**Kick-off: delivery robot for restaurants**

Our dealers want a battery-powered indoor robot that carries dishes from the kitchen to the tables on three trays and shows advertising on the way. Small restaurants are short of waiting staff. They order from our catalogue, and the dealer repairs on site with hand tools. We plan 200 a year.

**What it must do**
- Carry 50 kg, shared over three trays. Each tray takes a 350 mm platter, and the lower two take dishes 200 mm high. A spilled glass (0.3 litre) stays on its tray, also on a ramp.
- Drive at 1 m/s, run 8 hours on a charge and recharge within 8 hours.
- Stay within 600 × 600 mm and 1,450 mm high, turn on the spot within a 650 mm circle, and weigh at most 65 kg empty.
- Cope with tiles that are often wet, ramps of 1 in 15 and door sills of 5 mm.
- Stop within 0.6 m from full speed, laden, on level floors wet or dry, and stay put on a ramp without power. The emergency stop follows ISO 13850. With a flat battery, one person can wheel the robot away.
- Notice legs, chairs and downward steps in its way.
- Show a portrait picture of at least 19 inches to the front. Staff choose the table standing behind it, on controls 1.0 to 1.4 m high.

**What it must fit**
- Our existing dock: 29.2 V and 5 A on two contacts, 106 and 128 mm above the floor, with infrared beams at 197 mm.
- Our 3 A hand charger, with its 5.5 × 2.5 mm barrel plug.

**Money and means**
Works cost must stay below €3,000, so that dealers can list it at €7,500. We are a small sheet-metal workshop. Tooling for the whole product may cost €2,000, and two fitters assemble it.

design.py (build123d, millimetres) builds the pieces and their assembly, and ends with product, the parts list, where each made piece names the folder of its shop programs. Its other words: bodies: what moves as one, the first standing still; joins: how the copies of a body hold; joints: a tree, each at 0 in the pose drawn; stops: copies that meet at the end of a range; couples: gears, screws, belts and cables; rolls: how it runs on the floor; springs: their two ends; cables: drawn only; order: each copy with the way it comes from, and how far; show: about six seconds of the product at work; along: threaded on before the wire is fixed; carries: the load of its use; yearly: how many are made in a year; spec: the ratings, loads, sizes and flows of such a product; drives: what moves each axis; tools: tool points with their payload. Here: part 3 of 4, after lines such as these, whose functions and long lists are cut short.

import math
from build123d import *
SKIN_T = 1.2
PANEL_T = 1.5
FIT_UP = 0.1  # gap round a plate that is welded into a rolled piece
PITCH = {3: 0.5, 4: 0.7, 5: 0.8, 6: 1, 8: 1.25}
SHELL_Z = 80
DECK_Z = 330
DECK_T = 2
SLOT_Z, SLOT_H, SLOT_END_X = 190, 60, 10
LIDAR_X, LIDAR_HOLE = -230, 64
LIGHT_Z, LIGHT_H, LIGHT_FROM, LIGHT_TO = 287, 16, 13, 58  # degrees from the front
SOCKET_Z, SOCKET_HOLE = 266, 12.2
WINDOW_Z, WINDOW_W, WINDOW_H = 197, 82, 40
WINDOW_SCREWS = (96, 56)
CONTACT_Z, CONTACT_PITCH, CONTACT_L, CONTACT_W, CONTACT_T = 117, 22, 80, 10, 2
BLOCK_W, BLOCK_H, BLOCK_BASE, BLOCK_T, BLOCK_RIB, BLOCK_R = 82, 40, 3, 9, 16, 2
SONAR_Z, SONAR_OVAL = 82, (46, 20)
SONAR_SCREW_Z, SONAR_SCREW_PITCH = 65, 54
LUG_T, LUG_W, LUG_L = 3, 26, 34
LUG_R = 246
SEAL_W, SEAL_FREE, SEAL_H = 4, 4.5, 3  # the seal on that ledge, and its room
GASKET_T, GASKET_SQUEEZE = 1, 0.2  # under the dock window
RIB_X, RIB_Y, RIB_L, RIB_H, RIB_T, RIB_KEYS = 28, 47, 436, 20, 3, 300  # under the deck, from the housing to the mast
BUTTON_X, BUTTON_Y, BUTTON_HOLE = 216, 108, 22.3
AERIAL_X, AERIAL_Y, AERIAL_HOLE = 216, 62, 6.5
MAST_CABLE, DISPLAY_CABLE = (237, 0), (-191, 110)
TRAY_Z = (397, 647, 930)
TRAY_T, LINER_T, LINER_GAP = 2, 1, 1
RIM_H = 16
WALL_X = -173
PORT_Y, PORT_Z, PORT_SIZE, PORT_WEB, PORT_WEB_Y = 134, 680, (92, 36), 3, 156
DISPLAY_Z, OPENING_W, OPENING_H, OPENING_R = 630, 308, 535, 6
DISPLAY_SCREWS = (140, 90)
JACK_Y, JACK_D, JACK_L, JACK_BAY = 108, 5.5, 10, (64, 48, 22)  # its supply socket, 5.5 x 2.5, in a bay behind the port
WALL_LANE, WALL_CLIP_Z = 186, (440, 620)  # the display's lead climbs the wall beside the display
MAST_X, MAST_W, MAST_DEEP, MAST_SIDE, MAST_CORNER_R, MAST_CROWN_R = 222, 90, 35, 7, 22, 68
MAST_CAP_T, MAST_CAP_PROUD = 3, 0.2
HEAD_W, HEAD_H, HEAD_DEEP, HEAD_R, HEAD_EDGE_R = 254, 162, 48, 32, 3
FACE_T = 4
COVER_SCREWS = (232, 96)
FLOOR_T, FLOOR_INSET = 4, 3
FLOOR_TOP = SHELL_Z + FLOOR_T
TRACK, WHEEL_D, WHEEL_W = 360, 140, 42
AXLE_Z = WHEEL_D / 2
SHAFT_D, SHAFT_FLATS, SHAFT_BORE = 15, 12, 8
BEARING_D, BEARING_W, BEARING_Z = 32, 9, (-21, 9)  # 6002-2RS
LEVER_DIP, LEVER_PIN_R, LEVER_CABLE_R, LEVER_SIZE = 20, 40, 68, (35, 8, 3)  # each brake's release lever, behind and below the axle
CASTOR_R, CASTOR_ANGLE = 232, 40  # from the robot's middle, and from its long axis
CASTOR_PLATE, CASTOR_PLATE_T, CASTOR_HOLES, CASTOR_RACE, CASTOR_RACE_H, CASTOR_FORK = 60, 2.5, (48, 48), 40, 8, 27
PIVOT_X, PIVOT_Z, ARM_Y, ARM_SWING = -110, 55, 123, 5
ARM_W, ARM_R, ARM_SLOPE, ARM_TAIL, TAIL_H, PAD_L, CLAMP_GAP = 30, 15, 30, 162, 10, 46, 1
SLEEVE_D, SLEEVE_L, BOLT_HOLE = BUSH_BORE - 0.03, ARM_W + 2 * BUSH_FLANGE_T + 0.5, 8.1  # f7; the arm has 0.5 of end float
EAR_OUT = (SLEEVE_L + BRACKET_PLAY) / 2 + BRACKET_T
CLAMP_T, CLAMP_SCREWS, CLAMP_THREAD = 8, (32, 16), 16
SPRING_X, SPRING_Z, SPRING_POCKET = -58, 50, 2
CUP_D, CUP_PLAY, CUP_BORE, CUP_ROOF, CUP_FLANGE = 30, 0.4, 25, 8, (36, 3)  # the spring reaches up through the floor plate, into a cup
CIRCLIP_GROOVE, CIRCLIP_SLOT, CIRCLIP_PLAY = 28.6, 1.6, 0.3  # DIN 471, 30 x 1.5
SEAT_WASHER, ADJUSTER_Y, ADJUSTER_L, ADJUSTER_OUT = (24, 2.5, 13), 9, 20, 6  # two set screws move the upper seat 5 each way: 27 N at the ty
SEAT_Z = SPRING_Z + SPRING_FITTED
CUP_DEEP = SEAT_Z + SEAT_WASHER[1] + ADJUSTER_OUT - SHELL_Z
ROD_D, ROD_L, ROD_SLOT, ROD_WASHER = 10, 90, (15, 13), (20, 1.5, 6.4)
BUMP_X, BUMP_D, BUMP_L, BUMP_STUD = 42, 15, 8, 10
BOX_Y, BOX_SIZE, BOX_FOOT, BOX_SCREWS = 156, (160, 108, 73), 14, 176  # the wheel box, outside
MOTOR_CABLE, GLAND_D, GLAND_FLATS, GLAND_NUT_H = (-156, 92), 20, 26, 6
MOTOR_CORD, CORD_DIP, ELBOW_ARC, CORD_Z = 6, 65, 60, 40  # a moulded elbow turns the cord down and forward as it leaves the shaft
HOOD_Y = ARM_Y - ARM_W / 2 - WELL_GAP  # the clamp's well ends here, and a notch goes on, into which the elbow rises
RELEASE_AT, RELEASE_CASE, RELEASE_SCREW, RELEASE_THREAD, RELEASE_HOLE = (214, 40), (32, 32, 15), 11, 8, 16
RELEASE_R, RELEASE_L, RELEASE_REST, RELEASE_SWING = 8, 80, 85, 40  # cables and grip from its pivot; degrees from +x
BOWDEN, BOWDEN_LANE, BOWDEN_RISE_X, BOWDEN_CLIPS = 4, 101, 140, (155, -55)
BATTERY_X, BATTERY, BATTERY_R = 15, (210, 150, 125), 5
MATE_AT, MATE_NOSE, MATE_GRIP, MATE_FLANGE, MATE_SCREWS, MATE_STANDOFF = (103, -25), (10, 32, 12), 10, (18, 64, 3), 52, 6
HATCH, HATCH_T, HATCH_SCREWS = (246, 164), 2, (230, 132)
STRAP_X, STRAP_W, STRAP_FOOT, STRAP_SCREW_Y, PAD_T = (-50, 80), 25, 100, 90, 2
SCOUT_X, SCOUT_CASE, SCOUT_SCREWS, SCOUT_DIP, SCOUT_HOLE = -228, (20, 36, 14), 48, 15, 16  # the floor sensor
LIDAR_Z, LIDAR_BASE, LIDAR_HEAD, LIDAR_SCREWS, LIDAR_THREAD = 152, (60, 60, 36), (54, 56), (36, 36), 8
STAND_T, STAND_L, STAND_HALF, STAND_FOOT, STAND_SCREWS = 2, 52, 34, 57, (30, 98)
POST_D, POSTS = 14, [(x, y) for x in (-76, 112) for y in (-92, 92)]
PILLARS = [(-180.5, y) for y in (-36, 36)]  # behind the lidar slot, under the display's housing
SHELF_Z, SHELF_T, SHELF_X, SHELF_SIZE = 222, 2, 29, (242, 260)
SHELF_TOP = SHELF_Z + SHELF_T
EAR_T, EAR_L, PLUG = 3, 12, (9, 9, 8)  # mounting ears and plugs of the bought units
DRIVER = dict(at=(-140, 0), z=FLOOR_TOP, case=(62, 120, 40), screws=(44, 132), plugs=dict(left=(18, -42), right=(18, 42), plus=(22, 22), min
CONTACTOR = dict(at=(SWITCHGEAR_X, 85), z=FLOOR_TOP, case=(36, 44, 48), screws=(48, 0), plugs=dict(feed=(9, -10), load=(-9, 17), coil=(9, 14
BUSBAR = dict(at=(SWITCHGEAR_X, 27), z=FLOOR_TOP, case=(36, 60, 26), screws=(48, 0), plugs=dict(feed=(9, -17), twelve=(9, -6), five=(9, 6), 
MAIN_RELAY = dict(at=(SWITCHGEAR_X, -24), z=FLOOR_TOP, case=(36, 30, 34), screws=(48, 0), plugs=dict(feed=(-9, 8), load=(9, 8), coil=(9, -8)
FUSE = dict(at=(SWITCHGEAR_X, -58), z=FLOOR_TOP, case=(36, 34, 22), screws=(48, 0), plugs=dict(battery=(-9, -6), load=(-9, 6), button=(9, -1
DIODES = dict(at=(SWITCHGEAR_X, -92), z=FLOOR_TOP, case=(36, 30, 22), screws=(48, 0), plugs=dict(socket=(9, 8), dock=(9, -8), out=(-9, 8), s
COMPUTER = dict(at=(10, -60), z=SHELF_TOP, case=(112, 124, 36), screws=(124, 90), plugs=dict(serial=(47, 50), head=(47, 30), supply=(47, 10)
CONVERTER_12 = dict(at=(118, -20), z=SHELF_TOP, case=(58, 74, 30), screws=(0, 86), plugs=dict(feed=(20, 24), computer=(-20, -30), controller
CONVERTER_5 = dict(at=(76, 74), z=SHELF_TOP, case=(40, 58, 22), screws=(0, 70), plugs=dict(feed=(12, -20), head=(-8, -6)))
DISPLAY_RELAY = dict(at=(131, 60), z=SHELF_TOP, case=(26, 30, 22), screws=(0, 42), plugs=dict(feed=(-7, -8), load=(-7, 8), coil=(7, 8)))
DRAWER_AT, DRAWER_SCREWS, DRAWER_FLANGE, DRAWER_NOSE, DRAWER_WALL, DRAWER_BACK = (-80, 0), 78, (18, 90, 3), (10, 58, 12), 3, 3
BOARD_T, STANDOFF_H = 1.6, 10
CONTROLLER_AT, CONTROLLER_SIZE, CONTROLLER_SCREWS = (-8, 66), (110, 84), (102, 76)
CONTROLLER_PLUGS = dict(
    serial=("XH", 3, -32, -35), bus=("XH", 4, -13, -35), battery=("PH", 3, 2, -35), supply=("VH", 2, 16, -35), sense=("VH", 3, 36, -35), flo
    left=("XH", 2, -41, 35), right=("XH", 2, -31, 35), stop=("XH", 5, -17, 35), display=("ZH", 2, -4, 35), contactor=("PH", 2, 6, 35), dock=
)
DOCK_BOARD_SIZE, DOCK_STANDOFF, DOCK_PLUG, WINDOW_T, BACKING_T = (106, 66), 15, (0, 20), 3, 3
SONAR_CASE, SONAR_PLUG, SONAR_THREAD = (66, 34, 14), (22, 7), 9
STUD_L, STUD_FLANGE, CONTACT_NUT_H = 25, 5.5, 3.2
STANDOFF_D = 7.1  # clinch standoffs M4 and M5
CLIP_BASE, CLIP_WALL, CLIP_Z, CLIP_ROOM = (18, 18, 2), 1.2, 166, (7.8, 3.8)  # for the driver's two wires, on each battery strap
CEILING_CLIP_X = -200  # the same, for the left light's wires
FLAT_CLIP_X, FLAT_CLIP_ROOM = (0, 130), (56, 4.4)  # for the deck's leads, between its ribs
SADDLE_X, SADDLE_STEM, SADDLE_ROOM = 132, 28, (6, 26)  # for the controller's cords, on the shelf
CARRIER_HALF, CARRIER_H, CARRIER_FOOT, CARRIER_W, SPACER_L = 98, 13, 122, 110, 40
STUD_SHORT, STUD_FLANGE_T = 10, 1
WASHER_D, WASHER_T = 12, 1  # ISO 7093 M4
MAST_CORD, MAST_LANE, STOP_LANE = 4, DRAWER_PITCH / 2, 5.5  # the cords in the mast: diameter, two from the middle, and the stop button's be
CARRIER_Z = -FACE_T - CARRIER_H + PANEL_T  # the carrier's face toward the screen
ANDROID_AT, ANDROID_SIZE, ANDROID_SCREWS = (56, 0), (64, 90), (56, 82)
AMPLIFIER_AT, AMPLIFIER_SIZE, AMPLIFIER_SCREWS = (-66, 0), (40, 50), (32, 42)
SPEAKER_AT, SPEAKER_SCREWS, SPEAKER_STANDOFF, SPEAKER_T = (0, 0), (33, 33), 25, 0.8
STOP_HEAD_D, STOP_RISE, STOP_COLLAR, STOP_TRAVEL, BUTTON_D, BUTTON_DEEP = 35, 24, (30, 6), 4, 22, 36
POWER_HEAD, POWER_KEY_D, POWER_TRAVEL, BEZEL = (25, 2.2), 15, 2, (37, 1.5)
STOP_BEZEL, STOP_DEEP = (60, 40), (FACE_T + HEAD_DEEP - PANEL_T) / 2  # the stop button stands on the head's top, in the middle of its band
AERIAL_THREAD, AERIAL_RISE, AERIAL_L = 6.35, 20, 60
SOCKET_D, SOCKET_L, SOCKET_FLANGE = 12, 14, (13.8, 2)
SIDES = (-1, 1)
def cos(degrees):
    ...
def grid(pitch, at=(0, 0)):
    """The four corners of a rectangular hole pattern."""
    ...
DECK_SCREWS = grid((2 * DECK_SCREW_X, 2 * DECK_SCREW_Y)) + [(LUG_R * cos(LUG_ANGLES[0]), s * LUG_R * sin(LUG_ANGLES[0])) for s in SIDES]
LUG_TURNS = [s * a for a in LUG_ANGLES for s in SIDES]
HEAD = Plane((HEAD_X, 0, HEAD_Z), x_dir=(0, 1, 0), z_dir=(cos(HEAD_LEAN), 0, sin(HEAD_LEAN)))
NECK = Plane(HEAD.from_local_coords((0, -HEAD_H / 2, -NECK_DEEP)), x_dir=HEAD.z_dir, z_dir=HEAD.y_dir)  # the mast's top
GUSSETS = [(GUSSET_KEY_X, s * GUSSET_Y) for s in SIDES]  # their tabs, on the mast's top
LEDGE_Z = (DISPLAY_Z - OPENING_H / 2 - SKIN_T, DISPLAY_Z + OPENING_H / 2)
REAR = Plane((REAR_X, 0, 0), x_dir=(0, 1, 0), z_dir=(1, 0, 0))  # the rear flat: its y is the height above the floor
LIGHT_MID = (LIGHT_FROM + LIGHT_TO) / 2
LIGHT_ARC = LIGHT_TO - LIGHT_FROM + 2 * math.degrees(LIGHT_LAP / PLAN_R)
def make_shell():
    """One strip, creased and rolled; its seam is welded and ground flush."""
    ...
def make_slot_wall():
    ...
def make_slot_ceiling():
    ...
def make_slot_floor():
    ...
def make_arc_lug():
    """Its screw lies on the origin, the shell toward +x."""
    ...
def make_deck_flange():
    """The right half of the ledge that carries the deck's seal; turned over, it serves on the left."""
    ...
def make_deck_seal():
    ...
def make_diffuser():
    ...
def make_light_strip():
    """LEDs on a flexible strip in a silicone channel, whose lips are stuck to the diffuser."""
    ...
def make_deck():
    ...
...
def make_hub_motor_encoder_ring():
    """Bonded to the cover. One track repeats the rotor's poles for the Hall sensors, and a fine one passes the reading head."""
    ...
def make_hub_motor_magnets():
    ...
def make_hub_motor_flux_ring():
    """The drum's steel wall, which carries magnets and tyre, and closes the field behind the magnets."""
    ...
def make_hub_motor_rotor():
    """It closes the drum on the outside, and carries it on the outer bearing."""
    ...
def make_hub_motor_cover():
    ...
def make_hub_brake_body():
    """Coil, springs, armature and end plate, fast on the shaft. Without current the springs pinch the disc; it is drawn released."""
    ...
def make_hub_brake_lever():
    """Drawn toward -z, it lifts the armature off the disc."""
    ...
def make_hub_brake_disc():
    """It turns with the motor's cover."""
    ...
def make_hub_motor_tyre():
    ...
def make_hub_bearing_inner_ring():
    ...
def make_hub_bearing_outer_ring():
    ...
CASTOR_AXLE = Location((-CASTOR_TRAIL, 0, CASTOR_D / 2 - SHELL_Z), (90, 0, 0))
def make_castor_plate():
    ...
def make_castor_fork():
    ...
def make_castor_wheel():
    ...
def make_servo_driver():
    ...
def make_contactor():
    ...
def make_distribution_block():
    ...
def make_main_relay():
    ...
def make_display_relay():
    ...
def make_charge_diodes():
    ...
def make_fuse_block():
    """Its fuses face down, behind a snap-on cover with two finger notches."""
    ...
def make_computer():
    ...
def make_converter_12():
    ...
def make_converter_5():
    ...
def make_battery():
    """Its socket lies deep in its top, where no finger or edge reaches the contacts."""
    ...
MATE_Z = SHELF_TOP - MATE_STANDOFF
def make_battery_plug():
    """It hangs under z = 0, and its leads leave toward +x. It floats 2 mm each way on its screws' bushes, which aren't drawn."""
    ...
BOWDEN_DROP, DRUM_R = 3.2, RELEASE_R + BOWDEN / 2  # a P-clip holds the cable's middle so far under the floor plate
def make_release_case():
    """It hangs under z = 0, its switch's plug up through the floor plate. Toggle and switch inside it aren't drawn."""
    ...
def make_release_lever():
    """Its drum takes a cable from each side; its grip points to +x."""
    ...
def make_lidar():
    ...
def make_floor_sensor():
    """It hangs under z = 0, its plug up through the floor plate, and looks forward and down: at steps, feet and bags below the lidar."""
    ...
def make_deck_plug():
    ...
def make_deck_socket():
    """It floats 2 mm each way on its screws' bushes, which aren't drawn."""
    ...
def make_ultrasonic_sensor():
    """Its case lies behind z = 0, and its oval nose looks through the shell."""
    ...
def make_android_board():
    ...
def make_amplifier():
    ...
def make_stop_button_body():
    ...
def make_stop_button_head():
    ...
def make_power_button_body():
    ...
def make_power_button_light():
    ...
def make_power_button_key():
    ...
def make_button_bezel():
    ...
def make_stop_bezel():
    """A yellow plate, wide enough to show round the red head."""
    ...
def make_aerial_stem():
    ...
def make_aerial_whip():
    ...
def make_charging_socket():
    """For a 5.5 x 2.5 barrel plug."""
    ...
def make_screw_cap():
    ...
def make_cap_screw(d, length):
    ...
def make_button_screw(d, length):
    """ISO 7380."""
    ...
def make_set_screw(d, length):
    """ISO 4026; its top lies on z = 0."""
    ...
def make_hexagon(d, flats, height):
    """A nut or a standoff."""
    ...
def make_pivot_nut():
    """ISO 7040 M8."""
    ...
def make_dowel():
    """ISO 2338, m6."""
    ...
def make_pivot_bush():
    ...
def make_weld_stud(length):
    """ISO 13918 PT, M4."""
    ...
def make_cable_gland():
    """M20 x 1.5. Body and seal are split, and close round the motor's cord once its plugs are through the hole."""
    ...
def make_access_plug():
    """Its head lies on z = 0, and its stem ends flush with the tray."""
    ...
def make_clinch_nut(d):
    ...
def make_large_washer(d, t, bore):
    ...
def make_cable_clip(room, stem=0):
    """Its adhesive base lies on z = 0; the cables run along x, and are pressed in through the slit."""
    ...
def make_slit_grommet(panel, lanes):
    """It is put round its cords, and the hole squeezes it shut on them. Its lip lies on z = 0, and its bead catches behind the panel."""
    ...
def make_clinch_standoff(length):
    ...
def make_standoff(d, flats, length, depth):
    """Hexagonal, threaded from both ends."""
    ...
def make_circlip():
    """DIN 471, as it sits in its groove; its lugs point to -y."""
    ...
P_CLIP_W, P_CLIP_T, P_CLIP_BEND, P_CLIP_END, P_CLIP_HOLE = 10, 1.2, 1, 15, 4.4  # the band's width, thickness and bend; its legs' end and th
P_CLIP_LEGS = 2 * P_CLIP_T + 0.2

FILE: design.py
def make_p_clip():
    """Its legs lie on z = 0 and point to +x; the cable runs along y."""
    r, b, upper = (BOWDEN + P_CLIP_T) / 2, P_CLIP_BEND + P_CLIP_T / 2, P_CLIP_LEGS - P_CLIP_T / 2  # to the middle of the band
    fall = math.degrees(math.asin((BOWDEN_DROP - upper - b) / (r + b)))
    bend_x = (r + b) * cos(fall)
    with BuildPart() as band:
        with BuildLine(Plane.XZ) as path:
            Line((P_CLIP_END, P_CLIP_T / 2), (0, P_CLIP_T / 2))
            CenterArc((0, BOWDEN_DROP), r, -90, -270 - fall)
            CenterArc((bend_x, upper + b), b, 180 - fall, 90 + fall)
            Line((bend_x, upper), (P_CLIP_END, upper))
        with BuildSketch(Plane((P_CLIP_END, 0, P_CLIP_T / 2), x_dir=(0, 1, 0), z_dir=(-1, 0, 0))):
            Rectangle(P_CLIP_W, P_CLIP_T)
        sweep(path=path.line)
        with Locations((P_CLIP_REACH, 0)):
            Hole(P_CLIP_HOLE / 2)
        fillet(band.edges().filter_by(Axis.Z).group_by(Axis.X)[-1], 0.4 * P_CLIP_W)
    return band.part


RING_TERMINAL_HOLE = 4.3  # hole in the ring
RING_TERMINAL_B = 8.5  # ring's outer diameter
RING_TERMINAL_T = 0.8  # ring thickness
RING_TERMINAL_F = 7.8  # from the stud's axis to the sleeve
RING_TERMINAL_H = 10.5  # sleeve length

RING_TERMINAL_BARREL = 4.0  # barrel's outer diameter; its bore is BARREL - 2 T
RING_TERMINAL_BARRELL = 4.8  # barrel length
RING_TERMINAL_SLEEVE = 4.9  # sleeve diameter before crimping


def make_ring_terminal_terminal():
    with BuildPart() as terminal:
        with BuildSketch():
            Circle(RING_TERMINAL_B / 2)
            with Locations((RING_TERMINAL_F / 2 - 0.1, 0)):
                Rectangle(RING_TERMINAL_F - 0.2, 0.85 * RING_TERMINAL_BARREL)  # the neck, which runs into the barrel
            Circle(RING_TERMINAL_HOLE / 2, mode=Mode.SUBTRACT)
        extrude(amount=RING_TERMINAL_T)
        with BuildSketch(Plane.YZ.offset(RING_TERMINAL_F - 0.8)):
            with Locations((0, RING_TERMINAL_BARREL / 2)):
                Circle(RING_TERMINAL_BARREL / 2)
                Circle(RING_TERMINAL_BARREL / 2 - RING_TERMINAL_T, mode=Mode.SUBTRACT)
        extrude(amount=RING_TERMINAL_BARRELL)
    return terminal.part


def make_ring_terminal_sleeve():
    with BuildPart() as sleeve:
        with BuildSketch(Plane.YZ.offset(RING_TERMINAL_F)):
            with Locations((0, RING_TERMINAL_BARREL / 2)):
                Circle(RING_TERMINAL_SLEEVE / 2)
                Circle(RING_TERMINAL_BARREL / 2 + 0.03, mode=Mode.SUBTRACT)
        extrude(amount=RING_TERMINAL_H)
        fillet(sleeve.edges().filter_by(GeomType.CIRCLE).group_by(Axis.X)[-1].sort_by(SortBy.RADIUS)[-1], 0.2)
    return sleeve.part


SPEAKER_FRAME_W = 40  # frame's width, both ways
SPEAKER_FRAME_DEEP = 18  # depth behind the flange
SPEAKER_FRAME_CUT = 37  # cut-out
SPEAKER_FRAME_PITCH = 33  # between the screw holes, both ways
SPEAKER_FRAME_HOLE = 3.2  # screw hole
SPEAKER_FRAME_TRAY = 8  # basket depth
SPEAKER_FRAME_MAG = 30  # magnet diameter
SPEAKER_FRAME_MAG_T = 6  # magnet thickness
SPEAKER_FRAME_MAG_ID = 14  # magnet's hole
SPEAKER_FRAME_PLATE = 2  # thickness of each steel plate at the magnet


def make_speaker_frame_frame():
    a, b = SPEAKER_FRAME_CUT / 2 - 1.5, min(SPEAKER_FRAME_MAG / 2 + 3, SPEAKER_FRAME_CUT / 2 - 2)
    with BuildPart() as frame:
        with BuildSketch(Plane.XZ):  # 0.8 mm sheet, pressed to a bowl
            with BuildLine():
                Polyline((0, -SPEAKER_FRAME_TRAY), (b, -SPEAKER_FRAME_TRAY), (a + 0.9, 0), (a + 0.9, 0.8), (a, 0.8), (b - 0.9, -SPEAKER_FRAME_TRAY + 0.8), (0, -SPEAKER_FRAME_TRAY + 0.8), close=True)
            make_face()
        revolve(axis=Axis.Z)
        with PolarLocations((a + b) / 2, 4):
            with Locations((0, 0, -SPEAKER_FRAME_TRAY * 0.48)):
                Box(12, SPEAKER_FRAME_CUT * 0.42, SPEAKER_FRAME_TRAY * 0.5, mode=Mode.SUBTRACT)  # windows behind the cone
        with BuildSketch():
            with BuildSketch(mode=Mode.PRIVATE) as rounds:
                Circle(SPEAKER_FRAME_W / 2)
                with GridLocations(SPEAKER_FRAME_PITCH, SPEAKER_FRAME_PITCH, 2, 2):
                    Circle(SPEAKER_FRAME_HOLE)
            make_hull(rounds.sketch.edges())
            Circle(a, mode=Mode.SUBTRACT)
            with GridLocations(SPEAKER_FRAME_PITCH, SPEAKER_FRAME_PITCH, 2, 2):
                Circle(SPEAKER_FRAME_HOLE / 2, mode=Mode.SUBTRACT)
        extrude(amount=0.8)
        with Locations((0, 0, -SPEAKER_FRAME_TRAY), (0, 0, -SPEAKER_FRAME_TRAY - SPEAKER_FRAME_PLATE - SPEAKER_FRAME_MAG_T)):
            Cylinder(SPEAKER_FRAME_MAG / 2 - 1, SPEAKER_FRAME_PLATE, align=(Align.CENTER, Align.CENTER, Align.MAX))
        with Locations((0, 0, -SPEAKER_FRAME_TRAY)):
            Cylinder(SPEAKER_FRAME_MAG_ID / 2 - 2, SPEAKER_FRAME_DEEP - SPEAKER_FRAME_TRAY, align=(Align.CENTER, Align.CENTER, Align.MAX))  # the pole
    return frame.part


def make_speaker_frame_magnet():
    with BuildPart() as magnet:
        with Locations((0, 0, -SPEAKER_FRAME_TRAY - SPEAKER_FRAME_PLATE)):
            Cylinder(SPEAKER_FRAME_MAG / 2, SPEAKER_FRAME_MAG_T, align=(Align.CENTER, Align.CENTER, Align.MAX))
            Cylinder(SPEAKER_FRAME_MAG_ID / 2, SPEAKER_FRAME_MAG_T, align=(Align.CENTER, Align.CENTER, Align.MAX), mode=Mode.SUBTRACT)
        chamfer(magnet.edges().filter_by(GeomType.CIRCLE), 0.5)
    return magnet.part


def make_speaker_frame_cone():
    a, c, low, roll = SPEAKER_FRAME_CUT / 2 - 1.5, SPEAKER_FRAME_MAG_ID / 2 - 1.4, -SPEAKER_FRAME_TRAY + 2.5, 0.08 * SPEAKER_FRAME_W
    with BuildPart() as cone:
        with BuildSketch(Plane.XZ):  # edge, half-round roll, cone and dust cap: one curve drawn twice, 0.4 mm apart
            with BuildLine():
                for z in (0.8, 1.2):
                    Line((a + 1.5, z), (a - 0.5, z))
                    ThreePointArc((a - 0.5, z), (a - 0.5 - roll / 2, z + 0.35 * roll), (a - 0.5 - roll, z))
                    Line((a - 0.5 - roll, z), (c, low + z))
                    ThreePointArc((c, low + z), (c / 2, low + z + 0.26 * c), (0, low + z + 0.35 * c))
                Line((a + 1.5, 0.8), (a + 1.5, 1.2))
                Line((0, low + 0.35 * c + 0.8), (0, low + 0.35 * c + 1.2))
            make_face()
        revolve(axis=Axis.Z)
        with BuildSketch(Plane.XY.offset(0.8)):  # the card ring that holds the edge down
            Circle(SPEAKER_FRAME_W / 2 - 0.5)
            Circle(a + 0.5, mode=Mode.SUBTRACT)
            with GridLocations(SPEAKER_FRAME_PITCH, SPEAKER_FRAME_PITCH, 2, 2):
                Circle(SPEAKER_FRAME_HOLE, mode=Mode.SUBTRACT)
        extrude(amount=1.2)
    return cone.part


def make_speaker_frame_terminals():
    inner = SPEAKER_FRAME_MAG / 2 - 0.9
    long = min(SPEAKER_FRAME_CUT / 2 - 0.8, SPEAKER_FRAME_MAG / 2 + 8) - inner  # so that the tags pass the cut-out
    with BuildPart() as terminals:
        with Locations((0, -inner, -SPEAKER_FRAME_TRAY)):
            Box(10, 2.8, 1, align=(Align.CENTER, Align.MAX, Align.MAX))  # fibre board under the bowl's floor
        with Locations((-3, -inner, -SPEAKER_FRAME_TRAY - 1), (3, -inner, -SPEAKER_FRAME_TRAY - 1)):
            Box(2.4, long, 0.5, align=(Align.CENTER, Align.MAX, Align.MAX))
    return terminals.part


# Places

OVER = Rotation(180, 0, 0)


def on(spots, z, frame=Location(), turn=Location()):
    """Places at a level of a frame."""
    return [frame * Pos(x, y, z) * turn for x, y in spots]


def under(spots, z, frame=Location()):
    """The same, turned over."""
    return on(spots, z, frame, OVER)


def seat_of(unit):
    return Pos(*unit["at"], unit["z"])


def outward(x, y, z, side):
    """A place whose z points out to that side of the robot."""
    return Location((x, side * y, z), (-90 * side, 0, 0))


HUBS = [outward(0, TRACK / 2, AXLE_Z, s) for s in SIDES]
BRAKES, ELBOWS = ([hub * Rotation(0, 0, s * turn) for hub, s in zip(HUBS, SIDES)] for turn in (LEVER_DIP, 180 - CORD_DIP))
ON_RELEASE = Pos(*RELEASE_AT, SHELL_Z)
ON_HEAD, ON_REAR = HEAD.location, REAR.location
ON_DISPLAY = Plane((WALL_X - PANEL_T, 0, DISPLAY_Z), x_dir=(0, -1, 0), z_dir=(-1, 0, 0)).location
ON_BLOCK, ON_WINDOW = ON_REAR * Pos(0, CONTACT_Z), ON_REAR * Pos(0, WINDOW_Z)
ON_POWER = Pos(BUTTON_X, -BUTTON_Y, DECK_Z + BEZEL[1])
ON_STOP = ON_HEAD * Pos(0, HEAD_H / 2 + BEZEL[1], -STOP_DEEP) * Rotation(-90, 0, 0)
ON_JACK = ON_DISPLAY * Pos(-JACK_Y, PORT_Z - DISPLAY_Z, JACK_BAY[2])
WALL_CLIPS = [Plane((WALL_X - PANEL_T, WALL_LANE, z), x_dir=(0, 0, 1), z_dir=(-1, 0, 0)).location for z in WALL_CLIP_Z]
FACING_FRONT = Rotation(0, 180, 0)
AERIALS = [(AERIAL_X, s * AERIAL_Y) for s in SIDES]
LIGHTS = [Location((0, 0, LIGHT_Z), (0, 0, 180 - s * LIGHT_MID - LIGHT_ARC / 2)) for s in SIDES]
FLANGE_Z = DECK_Z - DECK_T - SEAL_H - LUG_T
CLAMP_Z = AXLE_Z + SHAFT_FLATS / 2
ROOF_Z = SHELL_Z + CUP_DEEP
ROD_END_Z = ROOF_Z - ROD_L
PANE_Z = -SKIN_T - GASKET_T + GASKET_SQUEEZE - WINDOW_T
DRAWER_LOW, DRAWER_HIGH = SHELF_TOP + SPACER_L, DECK_Z - DECK_T - STUD_FLANGE_T - SPACER_L
BACKING_Z = -SKIN_T - BACKING_T
SADDLE_AT = (SADDLE_X, CONTROLLER_AT[1] + CONTROLLER_PLUGS["dock"][3])
DOCK_BOARD_Z = PANE_Z - DOCK_STANDOFF - BOARD_T
CONTROLLER_Z = SHELF_Z + STANDOFF_H
HEAD_BOARD_Z = CARRIER_Z - STANDOFF_H
LIVE_STUDS = (CONTACT_STUDS[1], CONTACT_STUDS[2])  # plus above on the left, minus below on the right
RING_Z = BACKING_Z - CONTACT_NUT_H
DEAD_STUDS = (CONTACT_STUDS[0], CONTACT_STUDS[3])
RINGS = [ON_BLOCK * Pos(x, y, RING_Z) * (FACING_FRONT if x < 0 else OVER) for x, y in LIVE_STUDS]
ON_ANDROID, ON_AMPLIFIER = (ON_HEAD * Pos(*at, HEAD_BOARD_Z) * FACING_FRONT for at in (ANDROID_AT, AMPLIFIER_AT))
ON_SPEAKER = ON_HEAD * Pos(*SPEAKER_AT, CARRIER_Z - SPEAKER_STANDOFF) * FACING_FRONT
ON_SONAR = ON_REAR * Pos(0, SONAR_Z, -SKIN_T)

if __name__ == "__main__":
    m3x8, m4x6, m4x8, m5x10, m6x16 = (make_cap_screw(*size) for size in ((3, 8), (4, 6), (4, 8), (5, 10), (6, 16)))
    spacer, stud, clip, three_cords = make_standoff(4, 7, SPACER_L, 10), make_weld_stud(STUD_SHORT), make_cable_clip(CLIP_ROOM), [(-MAST_LANE, 0), (MAST_LANE, 0), (0, -STOP_LANE)]

    def each(places, piece):
        return [place * piece for place in places]

    assembly = Compound(children=[
        Pos(0, 0, SHELL_Z) * make_floor_plate(),  # Floor plate-1
        *each(on(CASTOR_SCREWS, FLOOR_TOP), make_clinch_nut(6)),  # Castor nut
        *each([Rotation(0, 0, a) * Pos(CASTOR_R, 0, SHELL_Z) for a in CASTOR_TURNS], make_castor_plate()),  # Castor plate
        *each(on(CASTORS, SHELL_Z), make_castor_fork()),  # Castor fork
        *each(on(CASTORS, SHELL_Z, turn=CASTOR_AXLE), make_castor_wheel()),  # Castor wheel
        *each(under(CASTOR_SCREWS, SHELL_Z - CASTOR_PLATE_T), make_cap_screw(6, 12)),  # Castor screw with thread lock
        *each([Pos(PIVOT_X, s * ARM_Y, SHELL_Z) for s in SIDES], make_pivot_bracket()),  # Pivot bracket
        *each(under(DOWELS, FLOOR_TOP), make_dowel()),  # Bracket dowel
        *each(on(PIVOT_SCREWS, FLOOR_TOP), m4x8),  # Bracket screw with thread lock
        *each([Pos(PIVOT_X, s * ARM_Y, PIVOT_Z) for s in SIDES], make_swing_arm()),  # Swing arm
        *each([outward(PIVOT_X, i * s * ARM_Y + ARM_W / 2, PIVOT_Z, i) for s in SIDES for i in SIDES], make_pivot_bush()),  # Pivot bush
        *each([outward(PIVOT_X, ARM_Y - SLEEVE_L / 2, PIVOT_Z, s) for s in SIDES], make_pivot_sleeve()),  # Pivot sleeve
        *each([outward(PIVOT_X, ARM_Y - EAR_OUT, PIVOT_Z, s) * OVER for s in SIDES], make_cap_screw(8, 55)),  # Pivot screw
        *each([outward(PIVOT_X, ARM_Y + EAR_OUT, PIVOT_Z, s) for s in SIDES], make_pivot_nut()),  # Pivot nut
        *each([Pos(0, s * ARM_Y, CLAMP_Z) for s in SIDES], make_axle_clamp()),  # Axle clamp
        *each(on([spot for s in SIDES for spot in grid(CLAMP_SCREWS, (0, s * ARM_Y))], CLAMP_Z + CLAMP_T), make_cap_screw(6, 20)),  # Clamp screw with thread lock
        *each(HUBS, make_hub_motor_shaft()),  # Hub motor shaft
        *each(HUBS, make_hub_motor_stator()),  # Hub motor stator
        *each(HUBS, make_hub_motor_winding()),  # Hub motor winding
        *each(HUBS, make_hub_motor_encoder()),  # Hub motor encoder
        *each(HUBS, make_hub_motor_encoder_ring()),  # Hub motor encoder ring
        *each(HUBS, make_hub_motor_magnets()),  # Hub motor magnets
        *each(HUBS, make_hub_motor_flux_ring()),  # Hub motor flux ring
        *each(HUBS, make_hub_motor_rotor()),  # Hub motor rotor
        *each(HUBS, make_hub_motor_cover()),  # Hub motor cover
        *each(HUBS, make_hub_motor_tyre()),  # Hub motor tyre
        *each(ELBOWS, make_hub_motor_elbow()),  # Hub motor elbow
        *each(BRAKES, make_hub_brake_body()),  # Hub brake body
        *each(BRAKES, make_hub_brake_lever()),  # Hub brake lever
        *each(HUBS, make_hub_brake_disc()),  # Hub brake disc
        *each([hub * Pos(0, 0, z) for hub in HUBS for z in BEARING_Z], make_hub_bearing_inner_ring()),  # Hub bearing inner ring
        *each([hub * Pos(0, 0, z) for hub in HUBS for z in BEARING_Z], make_hub_bearing_outer_ring()),  # Hub bearing outer ring
        *each(on(RODS, SHELL_Z), make_spring_cup()),  # Spring cup
        *each(on(RODS, FLOOR_TOP + CIRCLIP_PLAY, turn=Rotation(0, 0, 90)), make_circlip()),  # Cup circlip
        *each(on([(x, y + s * ADJUSTER_Y) for x, y in RODS for s in SIDES], ROOF_Z - ADJUSTER_OUT + ADJUSTER_L), make_set_screw(5, ADJUSTER_L)),  # Adjusting screw with thread lock
        *each(on(RODS, ROD_END_Z), make_spring_rod()),  # Spring rod
        *each(on(RODS, ROOF_Z + CUP_ROOF), make_cap_screw(6, 20)),  # Cup screw with thread lock
        *each(on(RODS, SEAT_Z), make_large_washer(*SEAT_WASHER)),  # Seat washer
        *each(on(RODS, SPRING_Z), make_spring()),  # Spring
        *each(on(RODS, ROD_END_Z), make_droop_stop()),  # Droop stop
        *each(under(RODS, ROD_END_Z), make_large_washer(*ROD_WASHER)),  # Rod washer
        *each(under(RODS, ROD_END_Z - ROD_WASHER[1]), make_button_screw(6, 16)),  # Rod screw with thread lock
        *each(under(BUMPS, SHELL_Z), make_bump_stop()),  # Bump stop
        *each([Location((0, s * HOOD_Y, FLOOR_TOP), (0, 0, 90 - 90 * s)) for s in SIDES], make_cord_hood()),  # Cord hood
        *each(on(HOOD_EARS, FLOOR_TOP + EAR_T), m4x8),  # Hood screw with nylon patch
        *each([Location((0, s * BOX_Y, FLOOR_TOP), (0, 0, 90 - 90 * s)) for s in SIDES], make_wheel_box()),  # Wheel box
        *each(on(BOX_FEET, FLOOR_TOP + PANEL_T), m4x6),  # Wheel box screw
        *each(on(GLANDS, FLOOR_TOP), make_cable_gland()),  # Cable gland
        *each(under(GLANDS, SHELL_Z), make_hexagon(GLAND_D, GLAND_FLATS, GLAND_NUT_H)),  # Gland nut
        ON_RELEASE * make_release_case(),  # Brake release case-1
        ON_RELEASE * Rotation(0, 0, RELEASE_REST) * make_release_lever(),  # Brake release lever-1
        *each(on(RELEASE_SCREWS, FLOOR_TOP), make_cap_screw(4, 10)),  # Release screw with thread lock
        *each([Location((x, y, SHELL_Z), (0, 0, a)) * OVER for x, y, a in P_CLIPS], make_p_clip()),  # P-clip
        *each(under(P_CLIP_SCREWS, SHELL_Z - P_CLIP_LEGS), make_button_screw(4, 8)),  # Clip screw with nylon patch
        Pos(SCOUT_X, 0, SHELL_Z) * make_floor_sensor(),  # Floor sensor-1
        *each(under(SCOUT_EARS, SHELL_Z - EAR_T), m4x8),  # Floor sensor screw with nylon patch
        Pos(BATTERY_X, 0, SHELL_Z) * make_battery(),  # Battery-1
        Pos(BATTERY_X, 0, SHELL_Z - HATCH_T) * make_battery_hatch(),  # Battery hatch-1
        *each(on(HATCH_NUTS, FLOOR_TOP), make_clinch_nut(5)),  # Hatch nut
        *each(under(HATCH_NUTS, SHELL_Z - HATCH_T), m5x10),  # Hatch screw
        *each([Pos(x, 0, FLOOR_TOP) for x in STRAP_X], make_battery_strap()),  # Battery strap
        *each([Pos(x, 0, SHELL_Z + BATTERY[2]) for x in STRAP_X], make_strap_pad()),  # Strap pad
        *each(on(STRAP_SCREWS, FLOOR_TOP + PANEL_T), m4x6),  # Strap screw
        *each([outward(x, STRAP_SIDE, CLIP_Z, 1) for x in STRAP_X] + [Location((CEILING_CLIP_X, 0, SLOT_Z + SLOT_H + SKIN_T), (0, 0, 90))] + WALL_CLIPS, clip),  # Cable clip
        Pos(LIDAR_X, 0, FLOOR_TOP) * make_lidar_stand(),  # Lidar stand-1
        *each(on(STAND_FEET, FLOOR_TOP + STAND_T), m4x6),  # Stand screw
        Pos(LIDAR_X, 0, LIDAR_Z) * make_lidar(),  # Lidar-1
        *each(under(grid(LIDAR_SCREWS, (LIDAR_X, 0)), LIDAR_Z - STAND_T), m3x8),  # Lidar screw
        seat_of(DRIVER) * make_servo_driver(),  # Servo driver-1
        seat_of(CONTACTOR) * make_contactor(),  # Motor contactor-1
        seat_of(BUSBAR) * make_distribution_block(),  # Distribution block-1
        seat_of(MAIN_RELAY) * make_main_relay(),  # Main relay-1
        seat_of(FUSE) * make_fuse_block(),  # Fuse block-1
        seat_of(DIODES) * make_charge_diodes(),  # Charge diodes-1
        *each(on(ear_screws(*FLOOR_UNITS), FLOOR_TOP + EAR_T), m4x8),  # Floor unit screw with thread lock
        *each(on(POSTS, FLOOR_TOP), make_post()),  # Post
        *each(under(POSTS, SHELL_Z) + on(POSTS, SHELF_TOP), m6x16),  # Post screw
        *each(on(PILLARS, FLOOR_TOP), make_pillar()),  # Pillar
        *each(under(PILLARS, SHELL_Z), m6x16),  # Pillar screw
        Pos(0, 0, SHELF_Z) * make_shelf(),  # Shelf-1
        *each(under(ear_screws(*SHELF_UNITS), SHELF_Z), make_clinch_nut(4)),  # Clinch nut
        *each(on(grid(CONTROLLER_SCREWS, CONTROLLER_AT), SHELF_Z), make_clinch_standoff(STANDOFF_H)),  # Shelf standoff
        *each(under(MATE_EARS, SHELF_TOP), tube(STANDOFF_D, 4, MATE_STANDOFF)),  # Battery plug standoff
        Pos(*MATE_AT, MATE_Z) * make_battery_plug(),  # Battery plug-1
        *each(under(MATE_EARS, MATE_Z - MATE_FLANGE[2]), m4x8),  # Battery plug screw
        seat_of(COMPUTER) * make_computer(),  # Computer-1
        seat_of(CONVERTER_12) * make_converter_12(),  # 12 V converter-1
        seat_of(CONVERTER_5) * make_converter_5(),  # 5 V converter-1
        seat_of(DISPLAY_RELAY) * make_display_relay(),  # Display relay-1
        *each(on(ear_screws(*SHELF_UNITS), SHELF_TOP + EAR_T), m4x8),  # Shelf unit screw
        Pos(*CONTROLLER_AT, CONTROLLER_Z) * make_controller_board(),  # Controller board-1
        *each(on(grid(CONTROLLER_SCREWS, CONTROLLER_AT), CONTROLLER_Z + BOARD_T), m3x8),  # Controller screw
        Pos(*SADDLE_AT, SHELF_TOP) * make_cable_clip(SADDLE_ROOM, SADDLE_STEM),  # Wire saddle-1
        *each(on(DRAWER_EARS, SHELF_TOP) + on(DRAWER_EARS, DRAWER_HIGH), spacer),  # Connector spacer
        Pos(*DRAWER_AT, DRAWER_LOW) * make_deck_socket(),  # Deck socket-1
        Pos(*DRAWER_AT, DRAWER_HIGH) * OVER * make_deck_plug(),  # Deck plug-1
        *each(under(DRAWER_EARS, SHELF_Z) + on(DRAWER_EARS, DRAWER_LOW + DRAWER_FLANGE[2]) + under(DRAWER_EARS, DRAWER_HIGH - DRAWER_FLANGE[2]), m4x8),  # Connector screw
        Pos(0, 0, SHELL_Z) * make_shell(),  # Shell-1
        Pos(0, 0, SLOT_Z - SKIN_T) * make_slot_floor(),  # Slot floor-1
        Pos(0, 0, SLOT_Z) * make_slot_wall(),  # Slot wall-1
        Pos(0, 0, SLOT_Z + SLOT_H) * make_slot_ceiling(),  # Slot ceiling-1
        *each([Rotation(0, 0, a) * Pos(LUG_R, 0, FLOOR_TOP) for a in LUG_TURNS], make_arc_lug()),  # Arc lug
        *each(on(SHELL_SCREWS, FLOOR_TOP + LUG_T), make_clinch_nut(5)),  # Lug nut

        *each([Location((0, 0, FLANGE_Z + LUG_T / 2), (90 - 90 * s, 0, 0)) for s in SIDES], make_deck_flange()),  # Deck flange
        *each(on(DECK_SCREWS, FLANGE_Z), tube(STANDOFF_D, 5, LUG_T + SEAL_H)),  # Deck standoff
        Pos(0, 0, FLANGE_Z + LUG_T - (SEAL_FREE - SEAL_H) / 2) * make_deck_seal(),  # Deck seal-1
        *each(under(SHELL_SCREWS, SHELL_Z), m5x10),  # Shell screw
        *each(LIGHTS, make_diffuser()),  # Diffuser
        *each(LIGHTS, make_light_strip()),  # Light strip
        ON_WINDOW * Pos(0, 0, PANE_Z + WINDOW_T - GASKET_SQUEEZE / 2) * make_window_gasket(),  # Window gasket-1
        ON_WINDOW * Pos(0, 0, PANE_Z) * make_dock_window(),  # Dock window-1
        *each(on(grid(WINDOW_SCREWS), 0, ON_WINDOW), make_button_screw(3, 10)),  # Window screw
        *each(on(grid(WINDOW_SCREWS), DOCK_BOARD_Z + BOARD_T, ON_WINDOW), make_standoff(3, 5.5, DOCK_STANDOFF, DOCK_STANDOFF / 2)),  # Dock standoff
        ON_WINDOW * Pos(0, 0, DOCK_BOARD_Z) * make_dock_board(),  # Dock board-1
        *each(under(grid(WINDOW_SCREWS), DOCK_BOARD_Z, ON_WINDOW), m3x8),  # Dock board screw
        ON_REAR * Pos(0, SOCKET_Z) * make_charging_socket(),  # Charging socket-1
        ON_REAR * Pos(0, SOCKET_Z, -SKIN_T) * OVER * make_hexagon(SOCKET_D, 14, 4.3),  # Socket nut-1
        ON_BLOCK * make_charging_block(),  # Charging block-1
        *each(on([(0, s * CONTACT_PITCH / 2) for s in SIDES], BLOCK_T, ON_BLOCK), make_contact_strip()),  # Contact strip
        *each(under(CONTACT_STUDS, BLOCK_T, ON_BLOCK), make_weld_stud(STUD_L)),  # Contact stud
        ON_BLOCK * Pos(0, 0, BACKING_Z) * make_backing_plate(),  # Backing plate-1
        *each(under(CONTACT_STUDS, BACKING_Z, ON_BLOCK) + under(LIVE_STUDS, RING_Z - RING_TERMINAL_T, ON_BLOCK) + under(DEAD_STUDS, RING_Z, ON_BLOCK), make_hexagon(4, 7, CONTACT_NUT_H)),  # Contact nut
        *each(RINGS, make_ring_terminal_terminal()),  # Ring terminal
        *each(RINGS, make_ring_terminal_sleeve()),  # Ring terminal sleeve
        ON_SONAR * make_ultrasonic_sensor(),  # Ultrasonic sensor-1
        *each(on([(s * SONAR_SCREW_PITCH / 2, SONAR_SCREW_Z) for s in SIDES], 0, ON_REAR), make_button_screw(3, 8)),  # Sensor screw
        Pos(0, 0, DECK_Z - DECK_T) * make_deck(),  # Deck-1
        *each([Location((RIB_X, s * RIB_Y, DECK_Z - DECK_T), (90, 0, 0)) for s in SIDES], make_deck_rib()),  # Deck rib
        *each(on(DECK_SCREWS, DECK_Z), m5x10),  # Deck screw
        *each(on(DECK_SCREWS, DECK_Z), make_screw_cap()),  # Screw cap
        *each(under(DRAWER_EARS, DECK_Z - DECK_T), stud),  # Deck stud
        *each(under([(x, DRAWER_AT[1]) for x in FLAT_CLIP_X], DECK_Z - DECK_T), make_cable_clip(FLAT_CLIP_ROOM)),  # Flat clip
        Pos(*MAST_CABLE, DECK_Z - DECK_T) * OVER * Rotation(0, 0, 90) * make_slit_grommet(DECK_T, three_cords),  # Mast grommet-1
        Pos(*DISPLAY_CABLE, DECK_Z - DECK_T) * OVER * make_slit_grommet(DECK_T, [(0, 0)]),  # Deck grommet-1
        ON_STOP * make_stop_button_body(),  # Emergency stop button body-1
        ON_STOP * make_stop_button_head(),  # Emergency stop button head-1
        ON_STOP * Pos(0, 0, -BEZEL[1] - PANEL_T) * OVER * make_hexagon(BUTTON_D, 25, 3),  # Emergency stop button nut-1
        ON_POWER * make_power_button_body(),  # Power button body-1
        ON_POWER * make_power_button_key(),  # Power button key-1
        ON_POWER * Pos(0, 0, POWER_HEAD[1]) * OVER * make_power_button_light(),  # Power button light-1
        ON_POWER * Pos(0, 0, -BEZEL[1]) * make_button_bezel(),  # Button bezel-1
        ON_STOP * Pos(0, 0, -BEZEL[1]) * make_stop_bezel(),  # Stop bezel-1
        ON_POWER * Pos(0, 0, -BEZEL[1] - DECK_T) * OVER * make_hexagon(BUTTON_D, 25, 3),  # Power button nut-1
        *each(on(AERIALS, DECK_Z), make_aerial_stem()),  # Aerial stem
        *each(on(AERIALS, DECK_Z), make_aerial_whip()),  # Aerial whip
        *each(under(AERIALS, DECK_Z - DECK_T), make_hexagon(AERIAL_THREAD, 8, 2)),  # Aerial nut
        Pos(0, 0, DECK_Z) * make_housing_skin(),  # Housing skin-1
        Pos(WALL_X, 0, DECK_Z) * make_housing_wall(),  # Housing wall-1
        *each([Pos(0, 0, z) for z in LEDGE_Z], make_window_ledge()),  # Window ledge
        Pos(*DISPLAY_CABLE, LEDGE_Z[0] + SKIN_T) * make_slit_grommet(SKIN_T, [(0, 0)]),  # Ledge grommet-1
        ON_DISPLAY * make_display_case(),  # Display case-1
        ON_DISPLAY * make_display_panel(),  # Display panel-1
        ON_JACK * make_display_plug(),  # Display plug-1
        *each(under(grid(DISPLAY_SCREWS), -PANEL_T, ON_DISPLAY), make_button_screw(4, 8)),  # Display screw
        Pos(0, 0, DECK_Z) * make_mast_back(),  # Mast back-1
        Pos(MAST_X, 0, DECK_Z) * make_mast_front(),  # Mast front-1
        NECK.location * make_mast_cap(),  # Mast cap-1
        Pos(0, 0, TRAY_Z[0]) * make_lower_tray(),  # Lower tray-1
        *each(under(DECK_SCREWS, TRAY_Z[0]), make_access_plug()),  # Access plug
        Pos(0, 0, TRAY_Z[1]) * make_middle_tray(),  # Middle tray-1
        Pos(0, 0, TRAY_Z[2]) * make_top_tray(),  # Top tray-1
        *each([Location((0, 0, z + RIM_H / 2), (90 - 90 * s, 0, 0)) for z in TRAY_Z for s in SIDES], make_tray_rim()),  # Tray rim
        *each([Pos(WALL_X + FIT_UP, 0, z + TRAY_T) for z in TRAY_Z[:2]], make_front_rim()),  # Front rim
        *each([Pos(0, 0, z + TRAY_T) for z in TRAY_Z[:2]], make_lower_liner()),  # Lower liner
        Pos(0, 0, TRAY_Z[2] + TRAY_T) * make_top_liner(),  # Top liner-1
        ON_HEAD * make_head_face(),  # Head face-1
        ON_HEAD * make_head_band(),  # Head band-1
        *each(on(GUSSETS, PANEL_T, NECK.location, Rotation(90, 0, 0)), make_neck_gusset()),  # Neck gusset
        NECK.location * Pos(0, 0, PANEL_T) * make_slit_grommet(PANEL_T + MAST_CAP_T, three_cords),  # Neck grommet-1
        *each(under(grid(COVER_SCREWS), -FACE_T, ON_HEAD), stud),  # Head stud
        ON_HEAD * make_touchscreen_frame(),  # Touchscreen frame-1
        ON_HEAD * make_touchscreen_panel(),  # Touchscreen panel-1
        ON_HEAD * Pos(0, 0, -FACE_T) * make_head_carrier(),  # Head carrier-1
        *each(under(HEAD_BOARD_SCREWS, CARRIER_Z, ON_HEAD), make_clinch_standoff(STANDOFF_H)),  # Head board standoff
        *each(under(grid(SPEAKER_SCREWS, SPEAKER_AT), CARRIER_Z, ON_HEAD), make_clinch_standoff(SPEAKER_STANDOFF)),  # Loudspeaker standoff
        ON_ANDROID * make_android_board(),  # Android board-1
        ON_AMPLIFIER * make_amplifier(),  # Amplifier-1
        ON_SPEAKER * make_speaker_frame_frame(),  # Loudspeaker frame-1
        ON_SPEAKER * make_speaker_frame_magnet(),  # Loudspeaker magnet-1
        ON_SPEAKER * make_speaker_frame_cone(),  # Loudspeaker cone-1
        ON_SPEAKER * make_speaker_frame_terminals(),  # Loudspeaker terminals-1
        *each(under(HEAD_BOARD_SCREWS, HEAD_BOARD_Z - BOARD_T, ON_HEAD) + under(grid(SPEAKER_SCREWS, SPEAKER_AT), CARRIER_Z - SPEAKER_STANDOFF - SPEAKER_T, ON_HEAD), m3x8),  # Head unit screw
        *each(under(grid(COVER_SCREWS), -FACE_T - PANEL_T, ON_HEAD), make_large_washer(WASHER_D, WASHER_T, 4.3)),  # Spacer washer
        *each(under(grid(COVER_SCREWS), -FACE_T - PANEL_T - WASHER_T, ON_HEAD), spacer),  # Cover spacer
        ON_HEAD * Pos(0, 0, -HEAD_DEEP) * make_head_cover(),  # Head cover-1
        *each(under(grid(COVER_SCREWS), -HEAD_DEEP, ON_HEAD), m4x8),  # Cover screw
    ])


def copies(name, *numbers):
    """copies("Post", 4) is all four; copies("Post", 3, 4) is those from 3 to 4."""
    return [f"{name}-{k}" for k in range(numbers[0] if len(numbers) > 1 else 1, numbers[-1] + 1)]


def made(folder, material, finish, **more):
    return {"folder": folder, "material": material, "finish": finish, **more}


def bought(name, material, finish, grams, **more):
    return {"bought": name, "material": material, "finish": finish, "grams": grams, **more}


def thread(d, z0, z1, spots=((0, 0),), male=False, pitch=None):
    return [{"male": male, "d": d, "pitch": pitch or PITCH[d], "from": [x, y, z0], "to": [x, y, z1]} for x, y in spots]


def put(names, way=None, travel=30, **more):
    names = [names] if isinstance(names, str) else names
    return {"put": names, **({"from": list(way), "travel": travel} if way else {}), **more}


UP, DOWN, REARWARD, FORWARD = (0, 0, 1), (0, 0, -1), (1, 0, 0), (-1, 0, 0)
FACE_OUT, FACE_IN, FACE_UP, FACE_DOWN = tuple(HEAD.z_dir), tuple(-HEAD.z_dir), tuple(HEAD.y_dir), tuple(-HEAD.y_dir)
STEEL, PLATE_STEEL, ALUMINIUM, WHITE, ZINC = "steel DC01", "mild steel S235", "aluminium 5052-H32", "#f1f0ec paint", "zinc steel"
HUB_MOTOR = "servo hub motor 5.5 inch, 24 V 150 W, 5 N m, with spring-applied brake 4 N m and its release lever, Hall sensors and 1024-line encoder"
CASTOR = "swivel castor, top plate 60 x 60, 60 x 22 rubber, 80 high, 50 kg"
RELEASE = "over-centre hand lever with two 4 mm Bowden cables, 5.6 mm pull, and a microswitch 1 NC"
STOP_BUTTON = "emergency stop button 22 mm, low 35 mm head, twist release, 2 NC"
POWER_BUTTON = "panel push button 22 mm, latching, flush, 5 A, lit blue 24 V"
AERIAL = "Wi-Fi aerial 2.4 and 5 GHz, right-angle, on an SMA bulkhead"
DISPLAY = "21.5 inch signage display with media player, 12 V 24 W"
TOUCHSCREEN = "7 inch touchscreen 1024 x 600 with cover glass, 5 V 3 W"
LOUDSPEAKER = "full-range loudspeaker 40 x 40 x 18, 4 ohm, 3 W"
RING_TERMINAL = "crimp ring terminal M4, blue, 1.5-2.5 mm2"
HUB_FIXED = ("Hub motor shaft", "Hub motor stator", "Hub motor winding", "Hub motor encoder", "Hub motor elbow", "Hub brake body")
HUB_TURNING = ("Hub motor rotor", "Hub motor flux ring", "Hub motor magnets", "Hub motor cover", "Hub motor encoder ring", "Hub motor tyre", "Hub brake disc")
SIDE_NAMES = ((1, -1, "left"), (2, 1, "right"))
CASTOR_NAMES = ("front left", "front right", "rear left", "rear right")
TRAYS = ("Lower tray-1", "Middle tray-1", "Top tray-1")
LINERS = (*copies("Lower liner", 2), "Top liner-1")
LUGS = copies("Arc lug", 8)
FLANGE_STANDOFFS = [copies("Deck standoff", 6)[k::2] for k in (0, 1)]
PAYLOAD = 50

PIECES = {
    "Floor plate": made("floor_plate", PLATE_STEEL, "dark grey paint", threads=thread(4, 0, FLOOR_T, FLOOR_M4)),
    "Pivot bracket": made("pivot_bracket", PLATE_STEEL, ZINC),
    "Swing arm": made("swing_arm", "aluminium 6061-T6", "aluminium"),
    "Axle clamp": made("axle_clamp", PLATE_STEEL, ZINC),
    "Pivot sleeve": made("pivot_sleeve", "stainless steel 303", "stainless steel"),
    "Spring rod": made("spring_rod", "aluminium 6061-T6", "aluminium"),
    "Spring cup": made("spring_cup", "aluminium 6061-T6", "aluminium"),
    "Spring": made("spring", "spring steel", "blackened steel"),
    "Post": made("post", "aluminium 6061-T6", "aluminium"),
    "Pillar": made("pillar", "aluminium 6061-T6", "aluminium"),
    "Shelf": made("shelf", ALUMINIUM, "aluminium"),
    "Battery strap": made("battery_strap", STEEL, ZINC),
    "Battery hatch": made("battery_hatch", PLATE_STEEL, "dark grey paint"),
    "Wheel box": made("wheel_box", ALUMINIUM, "aluminium"),
    "Cord hood": made("cord_hood", "PA12", "dark grey plastic"),
    "Lidar stand": made("lidar_stand", STEEL, "black paint"),
    "Controller board": made("controller_board", "FR4", "green plastic"),
    "Dock board": made("dock_board", "FR4", "green plastic"),
    "Shell": made("shell", STEEL, WHITE),
    "Slot floor": made("slot_floor", STEEL, WHITE),
    "Slot wall": made("slot_wall", STEEL, WHITE),
    "Slot ceiling": made("slot_ceiling", STEEL, WHITE),
    "Arc lug": made("arc_lug", PLATE_STEEL, WHITE),
    "Deck flange": made("deck_flange", PLATE_STEEL, WHITE),
    "Window gasket": made("window_gasket", "silicone", "black rubber"),
    "Diffuser": made("diffuser", "acrylic", "#3fe9e4 plastic"),
    "Dock window": made("dock_window", "acrylic", "#101414 plastic"),  # a grade that passes infrared
    "Charging block": made("charging_block", "acetal (POM)", "black plastic"),
    "Backing plate": made("backing_plate", "acetal (POM)", "black plastic"),
    "Contact strip": made("contact_strip", "copper", "copper"),
    "Deck": made("deck", PLATE_STEEL, WHITE),
    "Deck rib": made("deck_rib", PLATE_STEEL, WHITE),
    "Housing skin": made("housing_skin", STEEL, WHITE),
    "Housing wall": made("housing_wall", STEEL, WHITE),
    "Window ledge": made("window_ledge", STEEL, WHITE),
    "Mast back": made("mast_back", STEEL, WHITE),
    "Mast front": made("mast_front", STEEL, WHITE),
    "Mast cap": made("mast_cap", PLATE_STEEL, WHITE),
    "Lower tray": made("lower_tray", PLATE_STEEL, WHITE),
    "Middle tray": made("middle_tray", PLATE_STEEL, WHITE),
    "Top tray": made("top_tray", PLATE_STEEL, WHITE),
    "Tray rim": made("tray_rim", STEEL, WHITE),
    "Front rim": made("front_rim", STEEL, WHITE),
    "Lower liner": made("lower_liner", "silicone", "#b4d9b4 rubber"),
    "Top liner": made("top_liner", "silicone", "#b4d9b4 rubber"),
    "Head face": made("head_face", PLATE_STEEL, WHITE),
    "Head band": made("head_band", STEEL, WHITE),
    "Neck gusset": made("neck_gusset", PLATE_STEEL, WHITE),
    "Head cover": made("head_cover", ALUMINIUM, WHITE),
    "Head carrier": made("head_carrier", ALUMINIUM, "aluminium"),
    "Hub motor shaft": bought(HUB_MOTOR, "steel", "steel", 95),
    "Hub motor stator": bought(HUB_MOTOR, "electrical steel", "grey steel", 630),
    "Hub motor winding": bought(HUB_MOTOR, "copper", "copper", 350),
    "Hub motor encoder": bought(HUB_MOTOR, "FR4", "green plastic", 8),
    "Hub motor encoder ring": bought(HUB_MOTOR, "bonded ferrite", "black ferrite", 10),
    "Hub motor magnets": bought(HUB_MOTOR, "neodymium", "nickel", 170),
    "Hub motor flux ring": bought(HUB_MOTOR, "mild steel", "steel", 450),
    "Hub motor rotor": bought(HUB_MOTOR, "aluminium", "aluminium", 110),
    "Hub motor cover": bought(HUB_MOTOR, "aluminium", "black paint", 110),
    "Hub motor tyre": bought(HUB_MOTOR, "rubber", "black rubber", 290),
    "Hub motor elbow": bought(HUB_MOTOR, "rubber", "black rubber", 1),
    "Hub brake body": bought(HUB_MOTOR, "steel", "blackened steel", 520),
    "Hub brake lever": bought(HUB_MOTOR, "steel", "blackened steel", 7),
    "Hub brake disc": bought(HUB_MOTOR, "steel with friction linings", "grey steel", 50),
    "Hub bearing inner ring": bought(HUB_MOTOR, "bearing steel", "steel", 10),
    "Hub bearing outer ring": bought(HUB_MOTOR, "bearing steel", "steel", 20),
    "Castor plate": bought(CASTOR, ZINC, ZINC, 95),
    "Castor fork": bought(CASTOR, ZINC, ZINC, 105),
    "Castor wheel": bought(CASTOR, "rubber", "#55504a rubber", 50),
    "Pivot bush": bought("flanged sintered bush 14 x 20 x 14, flange 26 x 3", "sintered bronze SINT-A50, oil-soaked", "bronze", 19.1),
    "Bump stop": bought("rubber buffer 15 x 8 with one M4 stud", "rubber", "black rubber", 4, threads=thread(4, 0, -BUMP_STUD, male=True)),
    "Droop stop": bought("rubber buffer ring 20 x 4, for a 10 mm rod", "rubber", "black rubber", 1.2),
    "Rod washer": bought("penny washer M6, 20 x 1.5, zinc steel", "mild steel", ZINC, 3.3),
    "Cup circlip": bought("shaft circlip DIN 471 30 x 1.5, groove 28.6 x 1.6", "spring steel", "blackened steel", 3.2, flexible=True),
    "Brake release case": bought(RELEASE, "zinc", "black paint", 70, threads=thread(4, 0, -RELEASE_THREAD, RELEASE_EARS)),
    "Brake release lever": bought(RELEASE, "steel", "#a3202a paint", 70),
    "P-clip": bought("nylon P-clip 4 mm, 10 wide, M4, black", "PA6", "black plastic", 0.55, flexible=True),
    "Cable gland": bought("split nylon gland M20 x 1.5 for a 6 mm cord with its plugs fitted", "PA6", "black plastic", 11, threads=thread(GLAND_D, -FLOOR_T - GLAND_NUT_H - 1, 0, male=True, pitch=1.5)),
    "Gland nut": bought("nylon locknut M20 x 1.5", "PA6", "black plastic", 2, threads=thread(GLAND_D, 0, GLAND_NUT_H, pitch=1.5)),
    **{name: bought(f"slit rubber grommet for an 18 mm hole and {cords}", "rubber", "black rubber", 2.5) for name, cords in (
        ("Deck grommet", "a 4 mm cord, 2 mm panel"), ("Ledge grommet", "a 4 mm cord, 1.2 mm panel"), ("Mast grommet", "three 4 mm cords, 2 mm panel"), ("Neck grommet", "three 4 mm cords, 4.5 mm panel"))},
    "Access plug": bought("silicone blanking plug for an 8 mm hole, 2 mm deep", "silicone", "white rubber", 0.3),
    "Deck seal": bought("self-adhesive closed-cell EPDM foam tape 4 x 4.5, 1.65 m long", "foam", "black foam", 4),
    "Flat clip": bought("self-adhesive nylon flat-cable clip, 56 x 4.4 inside", "PA6", "white plastic", 3.5),
    "Cable clip": bought("self-adhesive nylon cable clip, 8 x 4 inside", "PA6", "white plastic", 0.8),
    "Wire saddle": bought("self-adhesive nylon stand-off wire saddle, 6 x 26 inside", "PA6", "white plastic", 2.5),
    "Spacer washer": bought("large washer ISO7093 M4, 12 x 1, zinc steel", "mild steel", ZINC, 0.77),
    "Strap pad": bought("self-adhesive foam tape 25 x 3, 140 long", "foam", "black foam", 1),
    "Battery": bought("LiFePO4 battery pack 25.6 V 25 Ah, 640 Wh, with protection board (BMS), 40 A fuse, thermistor, a charge gauge on CAN and a touch-proof drawer socket", "ABS", "#2a5fae plastic", 5600),
    "Battery plug": bought("floating drawer connector, plug, 2 poles 40 A and 3 for signals, with leads", "PBT", "black plastic", 30),
    "Lidar": bought("2D lidar scanner, 270 degrees, 25 m, USB, 5 V 2 W", "PC", "black plastic", 190, threads=thread(3, 0, LIDAR_THREAD, grid(LIDAR_SCREWS))),
    "Servo driver": bought("two-channel servo driver for hub motors, 24 V, 15 A rated and 30 A peak, two brake outputs, CAN", "aluminium", "black paint", 430),
    "Motor contactor": bought("DC contactor 50 A, coil 12 V", "PA6", "black plastic", 160),
    "Distribution block": bought("two-pole distribution terminal block 60 A, with self-resetting branch fuses", "PA6", "grey plastic", 70),
    "Main relay": bought("power relay 40 A, coil 24 V, with diode", "PA6", "black plastic", 45),
    "Charge diodes": bought("ideal-diode module, two inputs, 40 V 10 A, with a voltage sense output for each", "PA6", "black plastic", 45),
    "Display relay": bought("power relay 10 A, coil 12 V", "PA6", "black plastic", 25),
    "Deck socket": bought("floating drawer connector, socket, 24 poles 5 A and 2 coax", "PBT", "black plastic", 35),
    "Deck plug": bought("floating drawer connector, plug, 24 poles 5 A and 2 coax", "PBT", "black plastic", 28),
    "Floor sensor": bought("time-of-flight depth sensor, 8 x 8 zones, 60 degrees, 3.5 m, serial, 5 V 0.5 W", "ABS", "black plastic", 14),
    "Fuse block": bought("three-way blade fuse block for a panel, with splash-proof cover and 30 A, 7.5 A and 1 A fuses", "PA6", "black plastic", 50),
    "Computer": bought("fanless navigation computer with Wi-Fi, 12 V 12 W", "aluminium", "dark grey paint", 620),
    "12 V converter": bought("DC-DC converter 24 V to 12 V, 10 A", "aluminium", "aluminium", 270),
    "5 V converter": bought("DC-DC converter 24 V to 5 V, 5 A", "aluminium", "aluminium", 90),
    "Light strip": bought("LED strip of 12 cyan LEDs in a self-adhesive channel, 12 V 1.5 W", "PVC", "white plastic", 18),
    "Charging socket": bought("DC barrel socket, panel 5.5 x 2.5, M12, 30 V 5 A", "PA6", "black plastic", 2.6, threads=thread(SOCKET_D, -SOCKET_L, 0, male=True, pitch=1)),
    "Socket nut": bought("panel nut M12 x 1", "brass", "nickel", 2, threads=thread(SOCKET_D, 0, 4.3, pitch=1)),
    "Contact stud": bought("weld stud M4 x 25, ISO 13918 PT, brass", "brass", "brass", 2.6, threads=thread(4, 2, STUD_L, male=True)),
    **{name: bought("weld stud M4 x 10, ISO 13918 PT, steel 4.8", "mild steel", "steel", 1, threads=thread(4, 1.5, STUD_SHORT, male=True)) for name in ("Deck stud", "Head stud")},
    "Ring terminal": bought(RING_TERMINAL, "copper, tinned", "tin", 0.74),
    "Ring terminal sleeve": bought(RING_TERMINAL, "pvc", "blue plastic", 0.09),
    "Ultrasonic sensor": bought("ultrasonic range sensor, 5 V", "ABS", "black plastic", 22, threads=thread(3, 0, -SONAR_THREAD, [(s * SONAR_SCREW_PITCH / 2, SONAR_SCREW_Z - SONAR_Z) for s in SIDES])),
